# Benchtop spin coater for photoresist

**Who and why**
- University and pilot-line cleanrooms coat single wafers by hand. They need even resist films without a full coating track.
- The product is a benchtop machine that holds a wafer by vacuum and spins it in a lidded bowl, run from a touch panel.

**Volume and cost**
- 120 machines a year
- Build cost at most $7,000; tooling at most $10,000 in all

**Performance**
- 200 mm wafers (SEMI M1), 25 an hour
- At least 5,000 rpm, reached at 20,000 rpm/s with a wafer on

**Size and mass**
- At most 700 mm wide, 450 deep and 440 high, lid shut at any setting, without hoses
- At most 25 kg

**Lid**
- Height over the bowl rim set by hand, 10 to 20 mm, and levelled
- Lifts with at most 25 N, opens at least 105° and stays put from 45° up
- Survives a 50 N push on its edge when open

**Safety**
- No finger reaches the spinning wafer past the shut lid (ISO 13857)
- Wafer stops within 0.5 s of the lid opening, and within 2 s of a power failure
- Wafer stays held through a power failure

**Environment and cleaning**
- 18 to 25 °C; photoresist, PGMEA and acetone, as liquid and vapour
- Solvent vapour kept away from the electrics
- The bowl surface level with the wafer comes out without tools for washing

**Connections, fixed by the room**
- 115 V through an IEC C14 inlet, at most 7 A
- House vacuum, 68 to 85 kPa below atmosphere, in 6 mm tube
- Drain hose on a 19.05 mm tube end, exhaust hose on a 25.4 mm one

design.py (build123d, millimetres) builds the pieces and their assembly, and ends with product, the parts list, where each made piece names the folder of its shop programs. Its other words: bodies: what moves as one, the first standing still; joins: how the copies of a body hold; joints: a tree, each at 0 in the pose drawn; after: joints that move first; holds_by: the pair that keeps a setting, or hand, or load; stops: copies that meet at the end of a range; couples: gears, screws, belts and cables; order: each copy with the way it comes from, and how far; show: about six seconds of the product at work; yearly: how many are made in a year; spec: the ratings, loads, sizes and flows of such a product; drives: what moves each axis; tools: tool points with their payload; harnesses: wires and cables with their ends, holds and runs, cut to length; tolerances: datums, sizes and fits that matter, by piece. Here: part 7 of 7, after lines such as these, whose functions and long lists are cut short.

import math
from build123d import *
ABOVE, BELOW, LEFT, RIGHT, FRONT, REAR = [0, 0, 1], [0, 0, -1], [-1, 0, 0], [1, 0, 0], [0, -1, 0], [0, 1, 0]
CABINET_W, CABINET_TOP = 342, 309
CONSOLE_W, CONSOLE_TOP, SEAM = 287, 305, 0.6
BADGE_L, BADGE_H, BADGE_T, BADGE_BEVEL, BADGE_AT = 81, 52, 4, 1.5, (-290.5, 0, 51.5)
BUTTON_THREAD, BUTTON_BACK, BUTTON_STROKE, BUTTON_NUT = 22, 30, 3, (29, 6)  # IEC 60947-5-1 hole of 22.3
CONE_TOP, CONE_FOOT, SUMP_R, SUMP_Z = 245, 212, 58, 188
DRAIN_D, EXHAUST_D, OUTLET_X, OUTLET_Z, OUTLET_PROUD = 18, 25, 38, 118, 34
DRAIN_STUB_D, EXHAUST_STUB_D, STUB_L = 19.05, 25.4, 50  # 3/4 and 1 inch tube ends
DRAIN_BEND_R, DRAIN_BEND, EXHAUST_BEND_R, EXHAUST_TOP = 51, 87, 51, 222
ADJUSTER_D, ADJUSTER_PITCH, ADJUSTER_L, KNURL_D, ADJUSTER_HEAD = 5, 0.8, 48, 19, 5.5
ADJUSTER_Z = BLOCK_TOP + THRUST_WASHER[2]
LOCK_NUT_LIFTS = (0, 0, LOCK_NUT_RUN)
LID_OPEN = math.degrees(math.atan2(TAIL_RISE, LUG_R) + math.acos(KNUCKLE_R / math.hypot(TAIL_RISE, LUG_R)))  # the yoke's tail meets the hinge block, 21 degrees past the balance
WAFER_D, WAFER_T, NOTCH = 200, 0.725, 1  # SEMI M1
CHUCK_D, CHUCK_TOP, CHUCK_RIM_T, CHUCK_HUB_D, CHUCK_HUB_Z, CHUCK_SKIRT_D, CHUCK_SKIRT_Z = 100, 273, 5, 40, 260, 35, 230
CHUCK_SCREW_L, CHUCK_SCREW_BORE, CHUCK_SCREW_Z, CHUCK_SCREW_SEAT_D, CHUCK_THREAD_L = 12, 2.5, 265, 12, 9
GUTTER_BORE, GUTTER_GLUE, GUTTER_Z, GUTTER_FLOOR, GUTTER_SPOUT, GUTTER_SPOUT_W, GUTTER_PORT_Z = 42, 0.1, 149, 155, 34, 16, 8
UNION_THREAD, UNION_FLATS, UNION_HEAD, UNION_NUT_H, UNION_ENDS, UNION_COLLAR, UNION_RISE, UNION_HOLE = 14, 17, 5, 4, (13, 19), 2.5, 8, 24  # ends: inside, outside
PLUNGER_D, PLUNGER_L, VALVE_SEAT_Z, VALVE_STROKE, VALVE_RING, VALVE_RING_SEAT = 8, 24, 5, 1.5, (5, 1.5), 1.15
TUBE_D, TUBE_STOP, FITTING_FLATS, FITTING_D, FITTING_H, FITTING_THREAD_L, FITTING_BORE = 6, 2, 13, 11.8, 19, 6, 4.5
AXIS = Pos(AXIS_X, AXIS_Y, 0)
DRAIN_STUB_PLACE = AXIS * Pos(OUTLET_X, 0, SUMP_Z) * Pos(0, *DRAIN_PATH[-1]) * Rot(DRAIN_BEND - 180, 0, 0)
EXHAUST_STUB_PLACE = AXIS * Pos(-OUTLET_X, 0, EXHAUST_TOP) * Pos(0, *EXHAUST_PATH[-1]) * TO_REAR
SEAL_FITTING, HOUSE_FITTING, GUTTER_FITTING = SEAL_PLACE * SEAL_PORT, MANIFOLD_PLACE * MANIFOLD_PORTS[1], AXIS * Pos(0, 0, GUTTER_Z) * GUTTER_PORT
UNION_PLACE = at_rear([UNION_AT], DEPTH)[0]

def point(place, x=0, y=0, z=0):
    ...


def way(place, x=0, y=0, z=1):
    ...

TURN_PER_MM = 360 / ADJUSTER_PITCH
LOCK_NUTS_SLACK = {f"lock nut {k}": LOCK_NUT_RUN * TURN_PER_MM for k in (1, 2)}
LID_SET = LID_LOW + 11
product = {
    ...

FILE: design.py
    "show": [
        {"move": LOCK_NUTS_SLACK, "seconds": 0.2},
        {"move": {"lid height": LID_SET}, "seconds": 0.5},
        {"move": {f"lock nut {k}": -(LID_SET + lift) * TURN_PER_MM for k, lift in enumerate(LOCK_NUT_LIFTS, 1)}, "seconds": 0.4},
        {"move": {"lid": math.floor(LID_OPEN)}, "seconds": 0.9},
        {"move": {"lid": 0}, "seconds": 0.9},
        {"move": {"vacuum valve": VALVE_STROKE}, "seconds": 0.2},
        {"move": {"spin": 360}, "seconds": 0.8},  # the centring check
        {"move": {"start button": BUTTON_STROKE}, "seconds": 0.2},
        {"move": {"start button": 0}, "seconds": 0.2},
        {"move": {"spin": 3600, "fan": 2160}, "seconds": 1.7, "steady": True},
        {"light": True, "seconds": 0.5},  # the recipe has ended
        {"move": {"vacuum valve": 0}, "seconds": 0.2},
    ],
    "spec": {
        "grams": 18000,
        "size": [CABINET_W + CONSOLE_W, point(HOUSE_FITTING, z=FITTING_H)[1] + BADGE_T, ADJUSTER_Z + ADJUSTER_L + ADJUSTER_HEAD],
        "volts": 115, "watts": 640, "rpm": 6000, "wafer": WAFER_D, "range_c": [18, 25],
        "mates": [
            ["Wafer-1", "wafer 200"],
            ["Chuck-1", "wafer chuck 200", point(AXIS, z=CHUCK_TOP), ABOVE],  # a spin chuck is smaller than its wafer, or it sucks resist in
            ["Drain stub-1", "tube 19.05", point(DRAIN_STUB_PLACE, z=STUB_L), way(DRAIN_STUB_PLACE)],
            ["Exhaust stub-1", "tube 25.4", point(EXHAUST_STUB_PLACE, z=STUB_L), REAR],
        ],
        "vacuum": ["Chuck-1", "Spindle-1", "Seal block-1", "Manifold-1", "Trap jar-1"], "mbar": 160,
        "wetted": ["Liner-1", "Bowl ring-1", "Bowl-1", "Standpipe-1", "Drain pipe-1", "Exhaust pipe-1", "Drain stub-1", "Exhaust stub-1", "Exhaust cowl-1", "Chuck-1", "Chuck O-ring-1", "Hub-1", "Hub O-ring-1",
                   "Lid ring-1", "Lid pane-1", "Spindle-1", "Slinger-1", "Drip gutter-1", "Gutter gasket-1", "Rotary seal-1", "Seal block-1", "Manifold-1", "Dip tube-1", "Trap jar-1", "Jar O-ring-1"],
        "meets": ["photoresist", "PGMEA", "acetone"],
        "flows": [
            {"of": "vacuum", "bar": -0.85, "in": point(AXIS, z=CHUCK_SCREW_Z), "out": point(HOUSE_FITTING, z=FITTING_H - 1), "open": {"vacuum valve": VALVE_STROKE}, "shut": {"vacuum valve": 0}, "bore": 2},
            {"of": "photoresist", "bar": 0, "in": point(AXIS, OUTLET_X, 0, SUMP_Z - 8), "out": point(DRAIN_STUB_PLACE, z=STUB_L - 2), "bore": 15},
            {"of": "air", "bar": 0, "in": point(AXIS, -OUTLET_X, 0, EXHAUST_TOP - 2), "out": point(EXHAUST_STUB_PLACE, z=STUB_L - 2), "bore": 20},
            {"of": "photoresist", "bar": 0, "in": point(GUTTER_FITTING, z=GUTTER_BORE / 2 + 1 - GUTTER_SPOUT), "out": point(UNION_PLACE, z=UNION_ENDS[1] - 1), "bore": 3},
        ],
    },
}
